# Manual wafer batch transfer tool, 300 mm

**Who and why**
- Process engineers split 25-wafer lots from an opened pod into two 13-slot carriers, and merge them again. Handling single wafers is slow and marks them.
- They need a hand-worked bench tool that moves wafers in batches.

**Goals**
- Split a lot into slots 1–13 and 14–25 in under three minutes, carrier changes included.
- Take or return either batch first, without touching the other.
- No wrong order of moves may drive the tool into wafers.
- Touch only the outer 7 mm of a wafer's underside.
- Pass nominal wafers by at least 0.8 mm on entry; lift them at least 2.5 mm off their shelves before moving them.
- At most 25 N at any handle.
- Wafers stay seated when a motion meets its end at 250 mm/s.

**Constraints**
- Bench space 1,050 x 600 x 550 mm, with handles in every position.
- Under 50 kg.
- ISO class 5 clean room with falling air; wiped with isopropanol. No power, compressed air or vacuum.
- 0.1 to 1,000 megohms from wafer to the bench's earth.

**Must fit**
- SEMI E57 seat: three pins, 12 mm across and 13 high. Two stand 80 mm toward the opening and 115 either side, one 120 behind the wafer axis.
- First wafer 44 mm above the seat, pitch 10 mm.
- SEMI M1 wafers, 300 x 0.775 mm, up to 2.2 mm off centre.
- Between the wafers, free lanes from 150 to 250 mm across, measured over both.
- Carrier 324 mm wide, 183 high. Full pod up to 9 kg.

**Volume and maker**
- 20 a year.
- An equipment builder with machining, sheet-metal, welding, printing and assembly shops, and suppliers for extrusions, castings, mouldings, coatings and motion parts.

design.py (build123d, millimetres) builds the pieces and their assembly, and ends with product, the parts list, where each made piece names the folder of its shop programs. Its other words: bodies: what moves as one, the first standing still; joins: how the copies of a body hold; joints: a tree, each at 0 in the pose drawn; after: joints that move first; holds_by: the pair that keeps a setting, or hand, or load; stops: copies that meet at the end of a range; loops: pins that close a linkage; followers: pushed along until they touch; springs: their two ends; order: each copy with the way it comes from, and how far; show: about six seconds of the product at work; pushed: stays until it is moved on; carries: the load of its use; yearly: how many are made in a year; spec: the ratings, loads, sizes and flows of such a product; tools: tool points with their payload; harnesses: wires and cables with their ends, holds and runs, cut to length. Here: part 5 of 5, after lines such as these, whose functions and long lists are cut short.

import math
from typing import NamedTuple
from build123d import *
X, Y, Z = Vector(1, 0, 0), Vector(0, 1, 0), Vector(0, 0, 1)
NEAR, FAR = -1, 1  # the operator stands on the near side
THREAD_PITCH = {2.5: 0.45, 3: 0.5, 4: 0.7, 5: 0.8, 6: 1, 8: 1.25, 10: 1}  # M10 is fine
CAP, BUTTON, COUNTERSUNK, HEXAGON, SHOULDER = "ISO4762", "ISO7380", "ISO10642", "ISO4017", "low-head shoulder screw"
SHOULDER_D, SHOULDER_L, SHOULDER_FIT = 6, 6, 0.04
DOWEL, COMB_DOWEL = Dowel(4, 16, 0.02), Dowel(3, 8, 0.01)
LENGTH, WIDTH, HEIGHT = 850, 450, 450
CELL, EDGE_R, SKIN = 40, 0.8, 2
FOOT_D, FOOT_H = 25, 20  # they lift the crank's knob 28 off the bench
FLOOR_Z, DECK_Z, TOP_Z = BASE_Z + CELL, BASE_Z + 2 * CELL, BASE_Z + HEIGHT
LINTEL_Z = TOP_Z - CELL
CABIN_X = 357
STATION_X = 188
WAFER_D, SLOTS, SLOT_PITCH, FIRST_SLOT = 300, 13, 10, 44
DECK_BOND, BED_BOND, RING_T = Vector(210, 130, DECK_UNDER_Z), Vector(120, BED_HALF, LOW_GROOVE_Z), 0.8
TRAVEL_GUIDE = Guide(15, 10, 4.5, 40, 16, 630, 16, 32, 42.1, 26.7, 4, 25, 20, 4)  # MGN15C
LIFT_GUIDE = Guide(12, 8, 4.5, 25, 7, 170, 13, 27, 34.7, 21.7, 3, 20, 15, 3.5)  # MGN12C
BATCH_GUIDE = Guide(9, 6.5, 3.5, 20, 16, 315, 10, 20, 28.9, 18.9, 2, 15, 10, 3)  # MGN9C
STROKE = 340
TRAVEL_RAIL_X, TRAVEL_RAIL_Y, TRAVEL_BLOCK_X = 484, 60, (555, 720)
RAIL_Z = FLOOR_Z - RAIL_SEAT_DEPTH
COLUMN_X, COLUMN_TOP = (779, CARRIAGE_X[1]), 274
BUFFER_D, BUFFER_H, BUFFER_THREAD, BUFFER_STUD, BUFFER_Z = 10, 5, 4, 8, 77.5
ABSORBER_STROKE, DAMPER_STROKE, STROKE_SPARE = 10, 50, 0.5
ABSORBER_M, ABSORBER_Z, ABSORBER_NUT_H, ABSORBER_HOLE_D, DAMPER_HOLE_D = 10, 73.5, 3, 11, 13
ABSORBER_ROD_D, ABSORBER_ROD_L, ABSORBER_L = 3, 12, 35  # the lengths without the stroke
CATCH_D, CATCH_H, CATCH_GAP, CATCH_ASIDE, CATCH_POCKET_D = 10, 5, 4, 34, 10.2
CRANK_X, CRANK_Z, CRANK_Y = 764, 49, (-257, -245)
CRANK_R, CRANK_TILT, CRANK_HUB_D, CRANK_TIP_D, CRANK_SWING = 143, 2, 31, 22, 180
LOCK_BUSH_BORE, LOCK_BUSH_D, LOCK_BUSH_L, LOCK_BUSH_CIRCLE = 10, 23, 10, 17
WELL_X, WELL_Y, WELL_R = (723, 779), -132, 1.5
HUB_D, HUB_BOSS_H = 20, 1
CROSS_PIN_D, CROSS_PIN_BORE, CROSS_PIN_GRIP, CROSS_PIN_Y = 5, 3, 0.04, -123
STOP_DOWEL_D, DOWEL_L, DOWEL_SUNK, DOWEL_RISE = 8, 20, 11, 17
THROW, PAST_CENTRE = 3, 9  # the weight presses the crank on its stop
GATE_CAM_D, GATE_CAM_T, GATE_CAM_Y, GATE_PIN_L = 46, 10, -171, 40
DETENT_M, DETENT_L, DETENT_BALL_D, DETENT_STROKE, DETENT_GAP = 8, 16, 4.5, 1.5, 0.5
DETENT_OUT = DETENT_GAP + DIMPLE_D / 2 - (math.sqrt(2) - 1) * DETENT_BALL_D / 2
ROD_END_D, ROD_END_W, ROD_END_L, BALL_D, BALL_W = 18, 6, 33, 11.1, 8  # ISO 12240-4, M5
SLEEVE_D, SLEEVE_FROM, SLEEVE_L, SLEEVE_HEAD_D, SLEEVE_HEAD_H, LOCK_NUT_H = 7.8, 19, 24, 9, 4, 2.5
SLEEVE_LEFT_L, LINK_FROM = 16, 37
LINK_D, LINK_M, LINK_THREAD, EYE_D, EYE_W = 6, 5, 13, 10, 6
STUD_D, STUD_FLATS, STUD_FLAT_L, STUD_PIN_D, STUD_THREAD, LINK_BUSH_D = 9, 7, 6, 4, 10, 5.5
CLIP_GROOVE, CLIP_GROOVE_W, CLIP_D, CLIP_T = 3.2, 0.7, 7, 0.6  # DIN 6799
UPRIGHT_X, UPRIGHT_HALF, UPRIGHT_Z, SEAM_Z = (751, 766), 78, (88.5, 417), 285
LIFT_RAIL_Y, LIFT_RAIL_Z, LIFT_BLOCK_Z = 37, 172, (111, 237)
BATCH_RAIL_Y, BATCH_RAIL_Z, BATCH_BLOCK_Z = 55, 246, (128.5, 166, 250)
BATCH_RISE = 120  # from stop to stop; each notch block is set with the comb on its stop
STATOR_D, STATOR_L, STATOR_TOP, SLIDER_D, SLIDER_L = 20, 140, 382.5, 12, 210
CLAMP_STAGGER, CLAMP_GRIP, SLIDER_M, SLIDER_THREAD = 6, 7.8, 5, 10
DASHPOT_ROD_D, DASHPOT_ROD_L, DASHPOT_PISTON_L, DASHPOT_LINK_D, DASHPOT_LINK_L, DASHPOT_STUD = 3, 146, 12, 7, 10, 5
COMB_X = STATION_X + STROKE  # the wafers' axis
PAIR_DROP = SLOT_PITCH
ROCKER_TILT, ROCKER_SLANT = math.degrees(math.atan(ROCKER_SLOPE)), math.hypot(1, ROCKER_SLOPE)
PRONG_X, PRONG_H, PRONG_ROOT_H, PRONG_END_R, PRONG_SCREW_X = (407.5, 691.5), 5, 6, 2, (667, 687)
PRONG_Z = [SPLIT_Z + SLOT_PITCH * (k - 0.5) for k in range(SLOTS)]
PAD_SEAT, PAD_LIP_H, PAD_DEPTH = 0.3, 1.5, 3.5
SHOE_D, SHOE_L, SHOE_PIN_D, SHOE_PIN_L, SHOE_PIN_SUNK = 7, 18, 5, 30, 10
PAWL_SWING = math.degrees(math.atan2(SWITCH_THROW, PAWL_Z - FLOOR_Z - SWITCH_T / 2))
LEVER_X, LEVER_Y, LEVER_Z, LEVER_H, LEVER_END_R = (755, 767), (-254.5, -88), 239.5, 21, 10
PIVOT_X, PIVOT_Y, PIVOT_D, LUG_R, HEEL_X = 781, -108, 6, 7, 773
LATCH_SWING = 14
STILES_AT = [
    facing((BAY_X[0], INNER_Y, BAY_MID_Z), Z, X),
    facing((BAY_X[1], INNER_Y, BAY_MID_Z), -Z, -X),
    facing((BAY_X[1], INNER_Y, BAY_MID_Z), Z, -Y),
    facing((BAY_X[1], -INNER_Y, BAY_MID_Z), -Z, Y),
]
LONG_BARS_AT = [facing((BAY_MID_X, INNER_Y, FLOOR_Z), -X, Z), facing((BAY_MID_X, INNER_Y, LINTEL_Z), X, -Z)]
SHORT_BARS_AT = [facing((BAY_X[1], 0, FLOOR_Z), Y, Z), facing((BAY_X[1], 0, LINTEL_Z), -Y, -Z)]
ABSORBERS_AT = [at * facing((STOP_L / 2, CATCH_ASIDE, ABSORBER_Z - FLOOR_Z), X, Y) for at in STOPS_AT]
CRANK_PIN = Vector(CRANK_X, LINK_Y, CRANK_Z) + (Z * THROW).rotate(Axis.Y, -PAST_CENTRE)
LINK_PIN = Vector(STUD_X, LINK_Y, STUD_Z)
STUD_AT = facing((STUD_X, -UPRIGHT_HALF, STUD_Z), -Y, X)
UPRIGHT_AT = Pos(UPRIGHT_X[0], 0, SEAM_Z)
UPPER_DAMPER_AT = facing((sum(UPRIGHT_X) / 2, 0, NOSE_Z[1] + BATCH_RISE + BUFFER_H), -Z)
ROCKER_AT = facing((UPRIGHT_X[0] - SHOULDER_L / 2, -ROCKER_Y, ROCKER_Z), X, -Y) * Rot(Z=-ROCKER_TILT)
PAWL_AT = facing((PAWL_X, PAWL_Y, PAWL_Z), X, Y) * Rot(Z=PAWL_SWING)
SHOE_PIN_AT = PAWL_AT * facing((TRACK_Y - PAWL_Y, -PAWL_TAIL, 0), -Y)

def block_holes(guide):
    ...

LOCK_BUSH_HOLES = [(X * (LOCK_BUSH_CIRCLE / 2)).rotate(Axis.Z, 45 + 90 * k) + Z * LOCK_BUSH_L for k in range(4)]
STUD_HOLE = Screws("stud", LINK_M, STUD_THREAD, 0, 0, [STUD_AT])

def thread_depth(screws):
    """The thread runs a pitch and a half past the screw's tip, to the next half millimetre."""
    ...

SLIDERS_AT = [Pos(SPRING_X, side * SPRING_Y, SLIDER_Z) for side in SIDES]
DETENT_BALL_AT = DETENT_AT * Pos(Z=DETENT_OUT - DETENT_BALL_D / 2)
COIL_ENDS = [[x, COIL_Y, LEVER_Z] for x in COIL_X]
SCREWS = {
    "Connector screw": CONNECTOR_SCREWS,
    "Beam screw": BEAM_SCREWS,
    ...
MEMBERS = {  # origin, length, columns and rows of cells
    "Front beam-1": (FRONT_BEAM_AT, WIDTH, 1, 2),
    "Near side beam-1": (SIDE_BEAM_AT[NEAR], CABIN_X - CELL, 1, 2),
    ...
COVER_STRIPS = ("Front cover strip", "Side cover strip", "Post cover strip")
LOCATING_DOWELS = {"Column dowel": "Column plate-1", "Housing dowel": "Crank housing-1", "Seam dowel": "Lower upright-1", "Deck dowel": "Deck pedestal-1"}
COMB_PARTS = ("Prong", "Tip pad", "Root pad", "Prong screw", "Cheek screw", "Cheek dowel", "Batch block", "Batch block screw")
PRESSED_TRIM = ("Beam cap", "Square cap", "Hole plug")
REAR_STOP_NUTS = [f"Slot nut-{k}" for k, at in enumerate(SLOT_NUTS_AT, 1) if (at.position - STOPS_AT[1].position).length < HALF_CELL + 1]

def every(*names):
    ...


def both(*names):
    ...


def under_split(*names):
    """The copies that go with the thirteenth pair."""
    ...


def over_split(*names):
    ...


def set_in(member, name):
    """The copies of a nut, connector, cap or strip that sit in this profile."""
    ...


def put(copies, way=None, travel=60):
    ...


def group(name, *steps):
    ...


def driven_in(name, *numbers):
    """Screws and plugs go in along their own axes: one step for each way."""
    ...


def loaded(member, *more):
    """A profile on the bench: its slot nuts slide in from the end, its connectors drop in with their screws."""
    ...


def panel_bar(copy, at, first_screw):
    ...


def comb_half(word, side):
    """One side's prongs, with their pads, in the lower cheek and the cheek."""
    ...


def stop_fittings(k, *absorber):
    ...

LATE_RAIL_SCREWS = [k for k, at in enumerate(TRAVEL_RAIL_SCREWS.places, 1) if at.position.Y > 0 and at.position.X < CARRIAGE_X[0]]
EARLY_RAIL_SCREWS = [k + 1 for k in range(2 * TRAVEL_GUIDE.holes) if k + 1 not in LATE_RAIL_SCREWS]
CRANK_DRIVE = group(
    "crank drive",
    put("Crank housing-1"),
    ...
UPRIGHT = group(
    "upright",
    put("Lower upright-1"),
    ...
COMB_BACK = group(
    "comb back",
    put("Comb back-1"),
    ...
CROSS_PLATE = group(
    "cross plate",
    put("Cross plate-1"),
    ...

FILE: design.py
LATCH = group(
    "latch",
    put("Lever fork-1"),
    group("lever", put("Lever-1"), *driven_in("Lever bush"), put("Latch tooth-1", -Z), *driven_in("Tooth screw"), put("Ball knob-2", -X), *driven_in("Knob screw", 2)),
    put("@lever", X),
    put("Pivot pin-1", Z),
    put("Pivot washer-1", -Z),
    *driven_in("Pivot screw"),
    put("Lever spring-1", X),
    put(["Lever keeper-1", "Upper keeper-1"], X),
    *driven_in("Keeper screw"),
)
CARRIAGE = group(
    "carriage",
    put("Carriage plate-1"),
    put(every("Travel block"), -Z),
    *driven_in("Travel block screw"),
    *driven_in("Catch magnet", 3, 4),
    group("column", put("Column plate-1"), put(both("Column dowel"), -Z)),
    put("@column", Z),
    *driven_in("Column screw"),
    put(every("Stator clamp"), X),
    *driven_in("Stator clamp screw"),
    put(both("Lift rail"), -X, 280),
    *driven_in("Lift rail screw"),
    put(every("Lift block"), Z, 200),
    UPRIGHT,
    put("@upright", -X, 280),
    *driven_in("Lift block screw"),
    CRANK_DRIVE,
    put("@crank drive", -Y),
    put("Far gusset-1", Y),
    *driven_in("Gusset screw"),
    put("Link clip-1", -X),
    *[step for k in (1, 2) for step in (group(f"rest {k}", put(f"Rest screw-{k}"), put(f"Rest nut-{k}", -Z)), put(f"@rest {k}", Z, 340))],
    put(every("Batch block"), Z, 320),
    COMB_BACK,
    put("@comb back", -X, 280),
    CROSS_PLATE,
    put("@cross plate", -X, 280),
    *driven_in("Batch block screw"),
    LATCH,
    put("@latch", -Y, 200),
    *driven_in("Fork screw"),
    put("Near balance arm-1", -Y, 160),
    put("Far balance arm-1", Y, 160),
    *driven_in("Arm screw"),
    put("Slider yoke-1", -Z, 80),
    *driven_in("Yoke screw"),
    put(["Dashpot case-1", "Dashpot piston-1"], Z, 340),
    *[put([f"Balancer stator-{k}", f"Balancer slider-{k}"], Z, 340) for k in (1, 2)],
    *driven_in("Pinch screw"),
    *driven_in("Slider screw"),
    *comb_half("Near", NEAR),
    *comb_half("Far", FAR),
    *driven_in("Cheek screw"),
)
DECK = group(
    "deck",
    put("Deck-1"),
    put(every("Locating pin"), Z),
    put(every("Pin washer"), -Z),
    put(every("Pin nut"), -Z),
    *driven_in("Deck bond screw"),
)
TOP = group(
    "top",
    put("Top beam-1"),
    loaded("Top rail-1", *driven_in("Top rail screw", 1, 2)),
    put("@Top rail-1", -Y),
    loaded("Top rail-2", *driven_in("Top rail screw", 3, 4)),
    put("@Top rail-2", Y),
    put("Top beam-2", Y, WIDTH + 20),
)
ORDER = [
    loaded("Front beam-1"),
    put("@Front beam-1"),
    loaded("Near side beam-1"),
    put("@Near side beam-1", X),
    loaded("Far side beam-1"),
    put("@Far side beam-1", X, CABIN_X),
    loaded("Bed-1", put(both("Nut strip"), X, LENGTH), put(both("Travel rail"), Z), *driven_in("Travel rail screw", *EARLY_RAIL_SCREWS), *driven_in("Bed bond screw")),
    put("@Bed-1", X, CABIN_X),
    group("pedestal", put("Deck pedestal-1"), put(both("Deck dowel"), Z)),
    put("@pedestal", Z),
    *driven_in("Pedestal screw"),
    group("depth stop", put("Depth stop-1"), *stop_fittings(1, "Damper-1", "Damper rod-1")),
    put("@depth stop", X, LENGTH),
    *driven_in("Depth stop screw"),
    put("Interlock cam-1", Z),
    *driven_in("Interlock cam screw"),
    *driven_in("Beam screw"),
    group("near post", put("Near front post-1"), put("Low rail-1", X), *driven_in("Low rail screw", 1)),
    put("@near post", Z, 100),
    put("Far front post-1", Z, 100),
    put(set_in("Near front post-1", "Slot nut") + set_in("Far front post-1", "Slot nut"), Z, HEIGHT),
    *[step for rail in both("Side rail") for step in (loaded(rail), put(f"@{rail}", X, 500))],
    put("Gate rail-1", Y, 20),
    *driven_in("Gate screw"),
    CARRIAGE,
    put("@carriage", X, 500),
    *driven_in("Travel rail screw", *LATE_RAIL_SCREWS),
    group("pawl", put("Interlock pawl-1"), *[put(copy, SHOE_PIN_AT.z_axis.direction) for copy in ("Interlock pin-1", "Interlock shoe-1")]),
    put("@pawl", Z, 380),
    *driven_in("Interlock pawl screw"),
    group("rear stop", put("Stop block-1"), *stop_fittings(2, "Shock absorber-1", "Absorber rod-1"), *driven_in("Stop block screw"), put(REAR_STOP_NUTS, -Z, 20)),
    put("@rear stop", X),  # it slides into the grooves, and is tightened with the carriage pushed in
    group("rear frame", loaded("End rail-1"), put("@End rail-1"), loaded("Near rear post-1"), put("@Near rear post-1", -Y), loaded("Far rear post-1"), put("@Far rear post-1", Y)),
    put("@rear frame", X),
    *driven_in("Low rail screw", 2),
    *driven_in("Earth stud"),
    put("Earth nut-1", X),
    put("Knurled nut-1", X),
    group("crank", put("Crank arm-1"), put("Ball knob-1", -Y), *driven_in("Knob screw", 1), put("Locking bush-1", -Y)),
    put("@crank", -Y),
    *driven_in("Locking bush screw"),
    put("Deck end bar-1", Z),
    *driven_in("Bar screw", 13, 14),
    put(both("Deck side bar"), Z),
    *driven_in("Bar screw", 19, 20, 21, 22),
    DECK,
    put("@deck", Z),
    *driven_in("Deck screw"),
    *[step for k, at in enumerate(STILES_AT, 1) for step in panel_bar(f"Panel stile-{k}", at, 2 * k - 1)],
    *panel_bar("Lower end bar-1", SHORT_BARS_AT[0], 9),
    *panel_bar("Long panel bar-1", LONG_BARS_AT[0], 15),
    group("end lintel", put("Short panel bar-1"), *driven_in("Bar screw", 11, 12), put(set_in("Top beam-2", "Slot nut"), Z)),
    put("@end lintel", Z),
    *driven_in("Post screw"),
    TOP,
    put("@top", Y, WIDTH + 20),
    put(["Upper damper-1", "Upper damper rod-1"], Z, 100),  # through the open roof: the top slides in over the upright
    put("Absorber nut-3", Z, 100),
    *panel_bar("Long panel bar-2", LONG_BARS_AT[1], 17),
    put("Side panel-1", Y),
    *driven_in("Side panel screw"),
    put("End panel-1", X),
    *driven_in("End panel screw"),
    *[step for name in COVER_STRIPS + PRESSED_TRIM for step in driven_in(name)],
    put(every("Foot"), -Z),
    put("Wafer carrier-1", Z, HEIGHT),
]


def made(material, finish, *names, **more):
    return {name: {"folder": name.lower().replace(" ", "_"), "material": material, "finish": finish, **more} for name in names}


def bought(what, material, finish, grams, *threads, **more):
    return {"bought": what, "material": material, "finish": finish, "grams": grams, **({"threads": list(threads)} if threads else {}), **more}


def fastener(what):
    return {"bought": what, "material": STAINLESS, "finish": STEEL}


def thread(male, d, start, end, **more):
    return {"male": male, "d": d, "pitch": THREAD_PITCH[d], "from": list(start), "to": list(end), **more}


def bought_screw(screws):
    if screws.standard == SHOULDER:
        return bought(f"{SHOULDER} {SHOULDER_D} x {SHOULDER_L}, M{screws.d}", STAINLESS, STEEL, 4, thread(True, screws.d, (0, 0, -SHOULDER_L), (0, 0, -screws.length)))
    return fastener(f"{screws.standard} M{screws.d}x{screws.length}")


def guide_unit(word, guide, rail_grams, block_grams):
    what = f"miniature linear ball guide, size {guide.width}, rail {guide.length} long, stainless, light preload, end seals, clean-room grease"
    holes = [thread(False, 3, hole, Vector(hole) - Z * guide.thread) for hole in block_holes(guide)]
    return {f"{word} rail": bought(what, "stainless steel 440C", STEEL, rail_grams), f"{word} block": bought(what, "stainless steel 440C", STEEL, block_grams, *holes)}


STAINLESS, STEEL, BLACK, GREY = "stainless steel 304", "stainless steel", "black anodised", "#8e9aa6 plastic"
BALANCER = "magnetic constant-force spring 22 N, stroke 130, stator 20 x 140, slider 12 x 210"
BEARING = "flanged ball bearing F6901-2RS, 12 x 24 x 6, stainless"
ROD_END = "rod end ISO 12240-4, M5 male, left-hand thread, maintenance-free"
ABSORBER = "miniature hydraulic shock absorber M10 x 1, stroke 10, for low speeds, spring return 2.5 N, clean-room seal"
DAMPER = "hydraulic linear damper M10 x 1, stroke 50, 160 N s/m, spring return 2.5 N, clean-room seal"
UPPER_DAMPER = "hydraulic linear damper M10 x 1, stroke 10, 60 N s/m, spring return 2.5 N, clean-room seal"
DASHPOT = "two-way air dashpot, glass-lined aluminium case, bore 16, stroke 135, adjustable, ball-jointed rod"
DETENT = "spring ball plunger M8 x 16, ball 4.5, 18 to 31 N, stainless"
WAFER_KG, POD_KG = 0.128, 9
DETENT_RANGE = [DETENT_OUT - DETENT_STROKE, DETENT_OUT]
FRONT_ABSORBER_RANGE, REAR_ABSORBER_RANGE = [0, DAMPER_STROKE], [STROKE_SPARE - ABSORBER_STROKE, STROKE_SPARE]
UPPER_DAMPER_RANGE = [0, ABSORBER_STROKE]

product = {
    "name": "Manual wafer batch split tool, 300 mm",
    "yearly": 20,
    "pieces": {
        **made(
            "aluminium 6063-T6",
            "aluminium",
            *("Front beam", "Near side beam", "Far side beam", "Near front post", "Far front post", "Near rear post", "Far rear post"),
            *("Top beam", "Top rail", "Side rail", "End rail", "Low rail", "Bed"),
            *("Panel stile", "Long panel bar", "Short panel bar", "Lower end bar", "Deck end bar", "Deck side bar", "Gate rail"),
        ),
        **made("aluminium 5052-H32", "aluminium", "Side panel", "End panel"),
        **made("aluminium 6061-T6", "#e2e6ee anodised", "Deck", "Deck pedestal"),
        **made(
            "aluminium 6061-T6",
            BLACK,
            *("Depth stop", "Stop block", "Carriage plate", "Column plate", "Near gusset", "Far gusset", "Stator clamp", "Crank housing", "Crank arm"),
            *("Upper upright", "Splice plate", "Comb back", "Cross plate", "Push bar", "Cheek spacer"),
            *("Near cheek", "Far cheek", "Near lower cheek", "Far lower cheek", "Near balance arm", "Far balance arm", "Slider yoke"),
            *("Interlock cam", "Lever fork", "Lever keeper", "Upper keeper", "Lever"),
        ),
        **made("aluminium 6061-T6", BLACK, "Lower upright", threads=[thread(False, LINK_M, *[(UPRIGHT_AT.inverse() * STUD_AT * Pos(Z=-z)).position for z in (0, thread_depth(STUD_HOLE))])]),
        **made("stainless steel 303", STEEL, "Locating pin", "Nut strip", "Crank shaft", "Bearing sleeve", "Eccentric hub", "Pivot pin", "Lower notch block", "Upper notch block", "Interlock bar"),
        **made("stainless steel 303", STEEL, "Link sleeve", threads=[thread(False, LINK_M, (0, 0, 0), (0, 0, SLEEVE_LEFT_L), left=True), thread(False, LINK_M, (0, 0, SLEEVE_L), (0, 0, SLEEVE_LEFT_L))]),
        **made("stainless steel 303", STEEL, "Link rod", threads=[thread(True, LINK_M, (0, 0, LINK_THREAD), (0, 0, 0))]),
        **made("stainless steel 17-4PH", "blackened steel", "Link stud", threads=[thread(True, LINK_M, (0, 0, 0), (0, 0, -STUD_THREAD))]),
        **made("stainless steel 303", "polished stainless steel", "Ball knob"),
        **made(STAINLESS, "polished stainless steel", "Prong"),
        **made(STAINLESS, STEEL, "Lever spring"),
        **made("stainless steel 17-4PH", "blackened steel", "Gate cam", "Interlock pawl"),
        **made("PEEK ESD", "black plastic", "Tip pad", "Root pad", "Latch tooth"),
        **made("acetal (POM)", "black plastic", "Rocker"),
        **made("acetal (POM)", "#2a35a0 plastic", "Stop nose"),
        **guide_unit("Travel", TRAVEL_GUIDE, 640, 60),
        **guide_unit("Lift", LIFT_GUIDE, 110, 34),
        **guide_unit("Batch", BATCH_GUIDE, 120, 16),
        "Balancer stator": bought(BALANCER, STAINLESS, STEEL, 180),
        "Balancer slider": bought(BALANCER, STAINLESS, STEEL, 155, thread(False, SLIDER_M, (0, 0, 0), (0, 0, SLIDER_THREAD))),
        "Rod end": bought(ROD_END, STAINLESS, STEEL, 10, thread(True, LINK_M, (0, 0, 13), (0, 0, ROD_END_L), left=True)),
        "Rod end ball": bought(ROD_END, "stainless steel 440C", STEEL, 4),
        "Bearing outer ring": bought(BEARING, "stainless steel 440C", STEEL, 8),
        "Bearing inner ring": bought(BEARING, "stainless steel 440C", STEEL, 4),
        "Locking bush": bought("keyless locking bush (shaft clamp) 10 x 23", "steel C45", "blackened steel", 24, *[thread(False, 3, hole, hole - Z * LOCK_BUSH_L) for hole in LOCK_BUSH_HOLES]),
        "Link bush": bought("polymer plain bearing 4 x 5.5 x 6", "acetal (POM)", "dark grey plastic", 0.1),
        "Lever bush": bought("flanged polymer plain bearing 6 x 8 x 8, conductive", "acetal (POM)", "light grey plastic", 0.3),
        "Buffer": bought("rubber buffer 10 x 5 with M4 stud", "rubber PU", "black rubber", 2, thread(True, BUFFER_THREAD, (0, 0, 0), (0, 0, -BUFFER_STUD))),
        "Shock absorber": bought(ABSORBER, STAINLESS, STEEL, 18, thread(True, ABSORBER_M, (0, 0, ABSORBER_NUT_H), (0, 0, ABSORBER_NUT_H - ABSORBER_L - ABSORBER_STROKE))),
        "Absorber rod": bought(ABSORBER, STAINLESS, STEEL, 2),
        "Damper": bought(DAMPER, STAINLESS, STEEL, 34, thread(True, ABSORBER_M, (0, 0, ABSORBER_NUT_H), (0, 0, ABSORBER_NUT_H - ABSORBER_L - DAMPER_STROKE))),
        "Damper rod": bought(DAMPER, STAINLESS, STEEL, 4),
        "Upper damper": bought(UPPER_DAMPER, STAINLESS, STEEL, 18, thread(True, ABSORBER_M, (0, 0, ABSORBER_NUT_H), (0, 0, ABSORBER_NUT_H - ABSORBER_L - ABSORBER_STROKE))),
        "Upper damper rod": bought(UPPER_DAMPER, STAINLESS, STEEL, 2),
        "Absorber nut": bought("lock nut M10 x 1, 13 across flats", STAINLESS, STEEL, 2, thread(False, ABSORBER_M, (0, 0, 0), (0, 0, ABSORBER_NUT_H))),
        "Dashpot case": bought(DASHPOT, "aluminium 6061-T6", BLACK, 55),

        "Dashpot piston": bought(DASHPOT, STAINLESS, STEEL, 15, thread(True, DASHPOT_ROD_D, (0, 0, 0), (0, 0, -DASHPOT_STUD))),
        "Detent body": bought(DETENT, STAINLESS, STEEL, 4, thread(True, DETENT_M, (0, 0, 0), (0, 0, -DETENT_L))),
        "Detent ball": bought(DETENT, "stainless steel 440C", STEEL, 0.4),
        "Catch magnet": {"bought": f"MAGNET {CATCH_D}x{CATCH_H}"},  # neodymium N42, unlike poles facing
        "Round connector": bought("round profile fastener 20, groove 8", STAINLESS, STEEL, 19),
        "Slot nut": bought("T-slot nut M6, groove 8", STAINLESS, STEEL, 10, thread(False, 6, (0, 0, -1), (0, 0, -10.5))),
        "Beam cap": bought("profile end cap 80 x 40", "PA6-GF30", GREY, 9),
        "Square cap": bought("profile end cap 40 x 40", "PA6-GF30", GREY, 4.5),
        "Hole plug": bought("hole cap for a 7 mm bore", "PA6", GREY, 0.4),
        **{name: bought(f"cover strip for groove 8, {length} long", "PP", "#d6d67a plastic", 7, flexible=True) for name, length in zip(COVER_STRIPS, (WIDTH, CABIN_X - CELL, LINTEL_Z - DECK_Z))},
        "Foot": {"bought": f"FOOT {FOOT_D}x{FOOT_H}"},
        "Stop dowel": fastener(f"ISO2338 {STOP_DOWEL_D}x{DOWEL_L}"),
        **dict.fromkeys((*LOCATING_DOWELS, "Rocker pin", "Rest pin"), fastener(f"ISO2338 {DOWEL.d}x{DOWEL.length}")),
        **dict.fromkeys(("Cheek dowel", "Spacer dowel"), fastener(f"ISO2338 {COMB_DOWEL.d}x{COMB_DOWEL.length}")),
        "Gate pin": bought(f"coiled spring pin ISO 8750, {CROSS_PIN_D} x {GATE_PIN_L}", "stainless steel 420", STEEL, 4),
        "Cross pin": bought(f"coiled spring pin ISO 8750, {CROSS_PIN_D} x {HUB_D}", "stainless steel 420", STEEL, 2),
        "Interlock pin": fastener(f"ISO2338 {SHOE_PIN_D}x{SHOE_PIN_L}"),
        "Interlock shoe": bought(f"polymer plain bearing {SHOE_PIN_D} x {SHOE_D} x {SHOE_L}, conductive", "PEEK ESD", "black plastic", 0.5),
        "Link clip": {"bought": f"DIN6799 {CLIP_GROOVE}"},
        "Link nut": fastener("ISO4035 M5"),
        "Rod end nut": bought("thin hexagon nut DIN 439, M5 left-hand", STAINLESS, STEEL, 0.7, thread(False, LINK_M, (0, 0, 0), (0, 0, LOCK_NUT_H), left=True)),
        "Rest nut": fastener("ISO4032 M4"),
        "Earth nut": fastener("ISO4032 M5"),
        "Knurled nut": fastener("DIN466 M5"),
        "Pin nut": fastener("ISO4032 M6"),
        "Pin washer": fastener("ISO7089 M6"),
        "Pivot washer": bought("wide washer DIN 9021, 4.3 x 12 x 1", STAINLESS, STEEL, 0.8),
        **{name: bought_screw(screws) for name, screws in SCREWS.items()},
        "Wafer carrier": bought("open 13-slot carrier for 300 mm wafers", "PC", "clear", 1100, prop=True),
    },
    "bodies": {
        "frame": ["Bed-1"],
        "carriage": [
            *("Carriage plate-1", "Column plate-1", "Near gusset-1", "Far gusset-1", "Crank housing-1", "Catch magnet-3", "Catch magnet-4", "Dashpot case-1", "Detent body-1"),
            *both("Balancer stator", "Lift rail", "Column dowel", "Housing dowel", "Stop dowel", "Bearing outer ring", "Rest screw", "Rest nut"),
            *every("Travel block", "Travel block screw", "Column screw", "Gusset screw", "Stator clamp", "Stator clamp screw", "Pinch screw", "Lift rail screw", "Housing screw"),
        ],
        "crank": [
            *("Crank shaft-1", "Eccentric hub-1", "Cross pin-1", "Crank arm-1", "Locking bush-1", "Ball knob-1", "Knob screw-1", "Rod end ball-1"),
            *("Gate cam-1", "Gate pin-1", "Bearing sleeve-1", *both("Bearing inner ring")),
            *every("Locking bush screw", "Crank pin screw"),
        ],
        "link": ["Rod end-1", "Link sleeve-1", "Link rod-1", "Link bush-1", "Link nut-1", "Rod end nut-1"],
        "upright": [
            *("Lower upright-1", "Upper upright-1", "Lower notch block-1", "Upper notch block-1", "Link stud-1", "Link clip-1", "Rocker screw-1", "Rest pin-1", "Interlock pawl screw-1"),
            *("Upper damper-1", "Absorber nut-3"),
            *both("Splice plate", "Seam dowel", "Batch rail"),
            *every("Lift block", "Lift block screw", "Splice screw", "Batch rail screw", "Notch block screw"),
        ],
        "comb": [
            *("Comb back-1", "Push bar-1", "Interlock bar-1", "Stop nose-1", "Near cheek-1", "Far cheek-1", "Slider yoke-1", "Dashpot piston-1", *both("Balancer slider")),
            *("Near balance arm-1", "Far balance arm-1", "Lever fork-1", "Lever keeper-1", "Upper keeper-1", "Pivot pin-1", "Pivot washer-1", "Lever spring-1"),
            *every("Push bar screw", "Interlock bar screw", "Nose screw", "Arm screw", "Yoke screw", "Slider screw", "Fork screw", "Keeper screw", "Pivot screw"),
            *over_split(*COMB_PARTS),
        ],
        "thirteenth pair": [
            *("Cross plate-1", "Rocker pin-1", "Near lower cheek-1", "Far lower cheek-1", *both("Cheek spacer")),
            *every("Spacer screw", "Spacer dowel"),
            *under_split(*COMB_PARTS),
        ],
        "rocker": ["Rocker-1"],
        "pawl": ["Interlock pawl-1", "Interlock pin-1", "Interlock shoe-1"],
        "detent ball": ["Detent ball-1"],
        "front absorber rod": ["Damper rod-1"],
        "rear absorber rod": ["Absorber rod-1"],
        "upper damper rod": ["Upper damper rod-1"],
        "lever": ["Lever-1", "Latch tooth-1", "Ball knob-2", "Knob screw-2", *every("Lever bush", "Tooth screw")],
    },
    "joins": [
        *[[copy, member, "press"] for member in MEMBERS for name in PRESSED_TRIM for copy in set_in(member, name)],
        *[[copy, member, "snap"] for member in MEMBERS for name in COVER_STRIPS for copy in set_in(member, name)],
        *[[foot, member, "glue"] for foot, member in zip(every("Foot"), ["Front beam-1"] * 2 + ["End rail-1"] * 2)],  # self-adhesive
        *[[pad, prong, "glue"] for name in ("Tip pad", "Root pad") for pad, prong in zip(every(name), every("Prong"))],  # conductive epoxy
        *[[magnet, host, "glue"] for magnet, host in zip(every("Catch magnet"), ["Depth stop-1", "Stop block-1"] + ["Carriage plate-1"] * 2)],
        *[["Wafer carrier-1", pin, "rests"] for pin in every("Locating pin")],
        *[[copy, "Crank housing-1", "press"] for copy in both("Stop dowel")],
        *[[copy, "Crank housing-1", "glue"] for copy in both("Bearing outer ring")],  # retaining compound
        ["Bearing inner ring-1", "Crank shaft-1", "glue"],  # retaining compound
        *[[copy, "Crank shaft-1", "press"] for copy in ("Cross pin-1", "Gate pin-1", "Bearing inner ring-2")],
        ["Gate pin-1", "Gate cam-1", "press"],
        ["Rest pin-1", "Lower upright-1", "press"],
        *[[copy, "Cross plate-1", "press"] for copy in ("Rocker pin-1", *every("Spacer dowel"))],
        *[[copy, "Comb back-1", "press"] for copy in over_split("Cheek dowel")],
        *[[copy, spacer, "press"] for copy, spacer in zip(under_split("Cheek dowel"), sorted(both("Cheek spacer") * 2))],
        *[[copy, host, "press"] for name, host in LOCATING_DOWELS.items() for copy in both(name)],
        ["Cross pin-1", "Eccentric hub-1", "press"],
        *[["Interlock pin-1", copy, "glue"] for copy in ("Interlock pawl-1", "Interlock shoe-1")],  # epoxy
        ["Locking bush-1", "Crank shaft-1", "clamp"],
        ["Locking bush-1", "Crank arm-1", "clamp"],
        ["Link bush-1", "Link rod-1", "press"],
        ["Link clip-1", "Link stud-1", "snap"],
        *[["Upper damper-1", copy, "glue"] for copy in ("Upper upright-1", "Absorber nut-3")],  # thread locker
        *[[bush, "Lever-1", "press"] for bush in every("Lever bush")],
        *[[clamp, stator, "clamp"] for clamp, stator in zip(every("Stator clamp"), [*both("Balancer stator"), "Dashpot case-1"])],
    ],
    "joints": [
        {"name": "travel", "type": "slide", "on": "frame", "moves": "carriage", "at": [TRAVEL_BLOCK_X[1], -TRAVEL_RAIL_Y, RAIL_Z + TRAVEL_GUIDE.rail_h], "axis": [-1, 0, 0], "range": [0, STROKE]},  # magnets keep it at either end
        {"name": "crank", "type": "hinge", "on": "carriage", "moves": "crank", "at": [CRANK_X, WELL_Y, CRANK_Z], "axis": [0, 1, 0], "range": [0, CRANK_SWING], "after": {"travel": STROKE}, "holds_by": ["Detent ball-1", "Gate cam-1"]},
        {"name": "detent", "type": "slide", "on": "carriage", "moves": "detent ball", "at": list(DETENT_BALL_AT.position), "axis": [0, 1, 0], "range": DETENT_RANGE},
        {"name": "front absorber", "type": "slide", "on": "frame", "moves": "front absorber rod", "at": list(ABSORBERS_AT[0].position), "axis": [-1, 0, 0], "range": FRONT_ABSORBER_RANGE},
        {"name": "rear absorber", "type": "slide", "on": "frame", "moves": "rear absorber rod", "at": list(ABSORBERS_AT[1].position), "axis": [1, 0, 0], "range": REAR_ABSORBER_RANGE},
        {"name": "crank pin", "type": "hinge", "on": "crank", "moves": "link", "at": list(CRANK_PIN), "axis": [0, 1, 0]},  # a ball joint that works as a hinge
        {"name": "pick-up", "type": "slide", "on": "carriage", "moves": "upright", "at": [COLUMN_X[0] - LIFT_GUIDE.rail_h, -LIFT_RAIL_Y, LIFT_RAIL_Z], "axis": [0, 0, 1]},
        {
            "name": "batch",
            "type": "slide",
            "on": "upright",
            "moves": "comb",
            "at": [UPRIGHT_X[0] - BATCH_GUIDE.rail_h, -BATCH_RAIL_Y, BATCH_RAIL_Z],
            "axis": [0, 0, 1],
            "range": [0, BATCH_RISE],
            "after": {"latch": LATCH_SWING},
            "holds_by": ["Latch tooth-1", "Lower notch block-1"],  # the springs carry the comb; the tooth locks it at either batch
        },
        {"name": "latch", "type": "hinge", "on": "comb", "moves": "lever", "at": [PIVOT_X, PIVOT_Y, LEVER_Z], "axis": [0, 0, 1], "range": [0, LATCH_SWING]},
        {"name": "rocker", "type": "hinge", "on": "upright", "moves": "rocker", "at": list(ROCKER_AT.position), "axis": [1, 0, 0], "range": [0, 2 * ROCKER_TILT]},
        {"name": "upper damper", "type": "slide", "on": "upright", "moves": "upper damper rod", "at": list(UPPER_DAMPER_AT.position), "axis": [0, 0, 1], "range": UPPER_DAMPER_RANGE},
        {"name": "interlock", "type": "hinge", "on": "upright", "moves": "pawl", "at": list(PAWL_AT.position), "axis": [-1, 0, 0], "range": [-0.5, PAWL_SWING + 0.5]},  # with the shoe's play
        {"name": "thirteenth", "type": "slide", "on": "upright", "moves": "thirteenth pair", "at": [UPRIGHT_X[0] - BATCH_GUIDE.rail_h, -BATCH_RAIL_Y, BATCH_BLOCK_Z[0]], "axis": [0, 0, 1], "range": [-PAIR_DROP, 0]},
    ],
    "loops": [{"between": ["link", "upright"], "at": list(LINK_PIN), "axis": [0, 1, 0]}],
    "followers": [
        {"joint": "rocker", "between": ["Rocker-1", "Push bar-1"], "toward": 1},  # by the thirteenth pair's weight
        {"joint": "thirteenth", "between": ["Rocker pin-1", "Rocker-1"], "toward": -1},  # until the pair lands on its rest screws
        {"joint": "interlock", "between": ["Interlock shoe-1", "Interlock cam-1"], "pushed": True},
        {"joint": "detent", "between": ["Detent ball-1", "Gate cam-1"], "toward": -1},
        {"joint": "front absorber", "between": ["Damper rod-1", "Carriage plate-1"], "toward": -1},
        {"joint": "rear absorber", "between": ["Absorber rod-1", "Carriage plate-1"], "toward": -1},
        {"joint": "upper damper", "between": ["Upper damper rod-1", "Stop nose-1"], "toward": -1},
    ],
    "stops": [
        {"joint": "travel", "at": 0, "between": ["Carriage plate-1", "Buffer-2"]},
        {"joint": "travel", "at": STROKE, "between": ["Carriage plate-1", "Buffer-1"]},
        {"joint": "crank", "at": 0, "between": ["Eccentric hub-1", "Stop dowel-1"]},
        {"joint": "crank", "at": CRANK_SWING, "between": ["Eccentric hub-1", "Stop dowel-2"]},
        {"joint": "batch", "at": 0, "between": ["Stop nose-1", "Lower upright-1"]},
        {"joint": "batch", "at": BATCH_RISE, "between": ["Stop nose-1", "Upper upright-1"]},
        {"joint": "latch", "at": 0, "between": ["Latch tooth-1", "Lower notch block-1"]},
        {"joint": "latch", "at": LATCH_SWING, "between": ["Lever-1", "Lever keeper-1"]},
        {"joint": "thirteenth", "at": 0, "between": ["Cross plate-1", "Comb back-1"]},
        {"joint": "thirteenth", "at": -PAIR_DROP, "between": ["Cross plate-1", "Rest screw-1"]},
        {"joint": "rocker", "at": 2 * ROCKER_TILT, "between": ["Rocker-1", "Rest pin-1"]},
        *[{"joint": "detent", "at": end, "between": ["Detent ball-1", "Detent body-1"]} for end in DETENT_RANGE],
        *[{"joint": "front absorber", "at": end, "between": ["Damper rod-1", "Damper-1"]} for end in FRONT_ABSORBER_RANGE],
        *[{"joint": "rear absorber", "at": end, "between": ["Absorber rod-1", "Shock absorber-1"]} for end in REAR_ABSORBER_RANGE],
        *[{"joint": "upper damper", "at": end, "between": ["Upper damper rod-1", "Upper damper-1"]} for end in UPPER_DAMPER_RANGE],
    ],
    "springs": [
        {"copy": "Lever spring-1", "from": ["lever", COIL_ENDS[0]], "to": ["comb", COIL_ENDS[1]]},
        *[{"copy": slider, "from": ["comb", list(at.position)], "to": ["carriage", list(at.position + Z * SLIDER_L)]} for slider, at in zip(both("Balancer slider"), SLIDERS_AT)],
    ],
    # Nothing is powered. The one circuit drains static: pads, prongs, comb, steel guides, bed, frame, earth stud; a lead bonds the deck to the bed.
    "harnesses": [
        {
            "name": "Deck bond",
            "after": "@deck",
            "ends": {
                "deck": {"on": "Deck bond screw-1", "by": "ring M4", "at": list(DECK_BOND), "out": [-1, 0, 0], "row": [0, 0, -1]},
                "bed": {"on": "Bed bond screw-1", "by": "ring M6", "at": list(BED_BOND), "out": [1, 0, 0], "row": [0, 1, 0]},
            },
            "runs": [["deck", 110, "bed"]],
            "wires": [["PE", "deck.1", "bed.1", "1.5 mm2 green-yellow"]],  # a bond against static, not a protective earth
        }
    ],
    "tools": [{"on": "Prong-7", "at": [COMB_X, 0, PRONG_Z[SLOTS // 2] + PRONG_H / 2 + PAD_SEAT], "payload_kg": 1.7}],
    "carries": [
        {"on": every("Tip pad", "Root pad"), "newtons": round(SLOTS * WAFER_KG * 9.81, 1)},
        {"on": every("Locating pin"), "newtons": round(POD_KG * 9.81)},
    ],
    "order": ORDER,  # frame screws that go in before their mating profile stay loose until it is in place
    "show": [
        {"move": {"travel": STROKE}, "seconds": 2},
        {"move": {"crank": CRANK_SWING}, "seconds": 0.8},
        {"move": {"travel": 0}, "seconds": 1.4},
        {"move": {"travel": STROKE}, "seconds": 1.4},
        {"move": {"crank": 0}, "seconds": 0.8},
        {"move": {"travel": 0}, "seconds": 2},
        {"move": {"latch": LATCH_SWING}, "seconds": 0.4},
        {"move": {"batch": BATCH_RISE}, "seconds": 1.2},
        {"move": {"latch": 0}, "seconds": 0.4},
    ],
    "spec": {
        "size": [868, 513, 472],  # over earth stud, knobs and plugs
        "grams": 42000,
        "wafer": WAFER_D,
        "range_c": [18, 25],
        "mates": [
            ["Deck-1", "load port", [STATION_X, 0, DECK_Z], [0, 0, 1]],  # its three pins only: the pod comes with its door off
            ["Wafer carrier-1", "wafer slots 300"],
        ],
        "work": [{"drive": "crank", "by": "hand", "out": "pick-up", "travel": 2 * THROW, "newtons": 17}],
    },
}
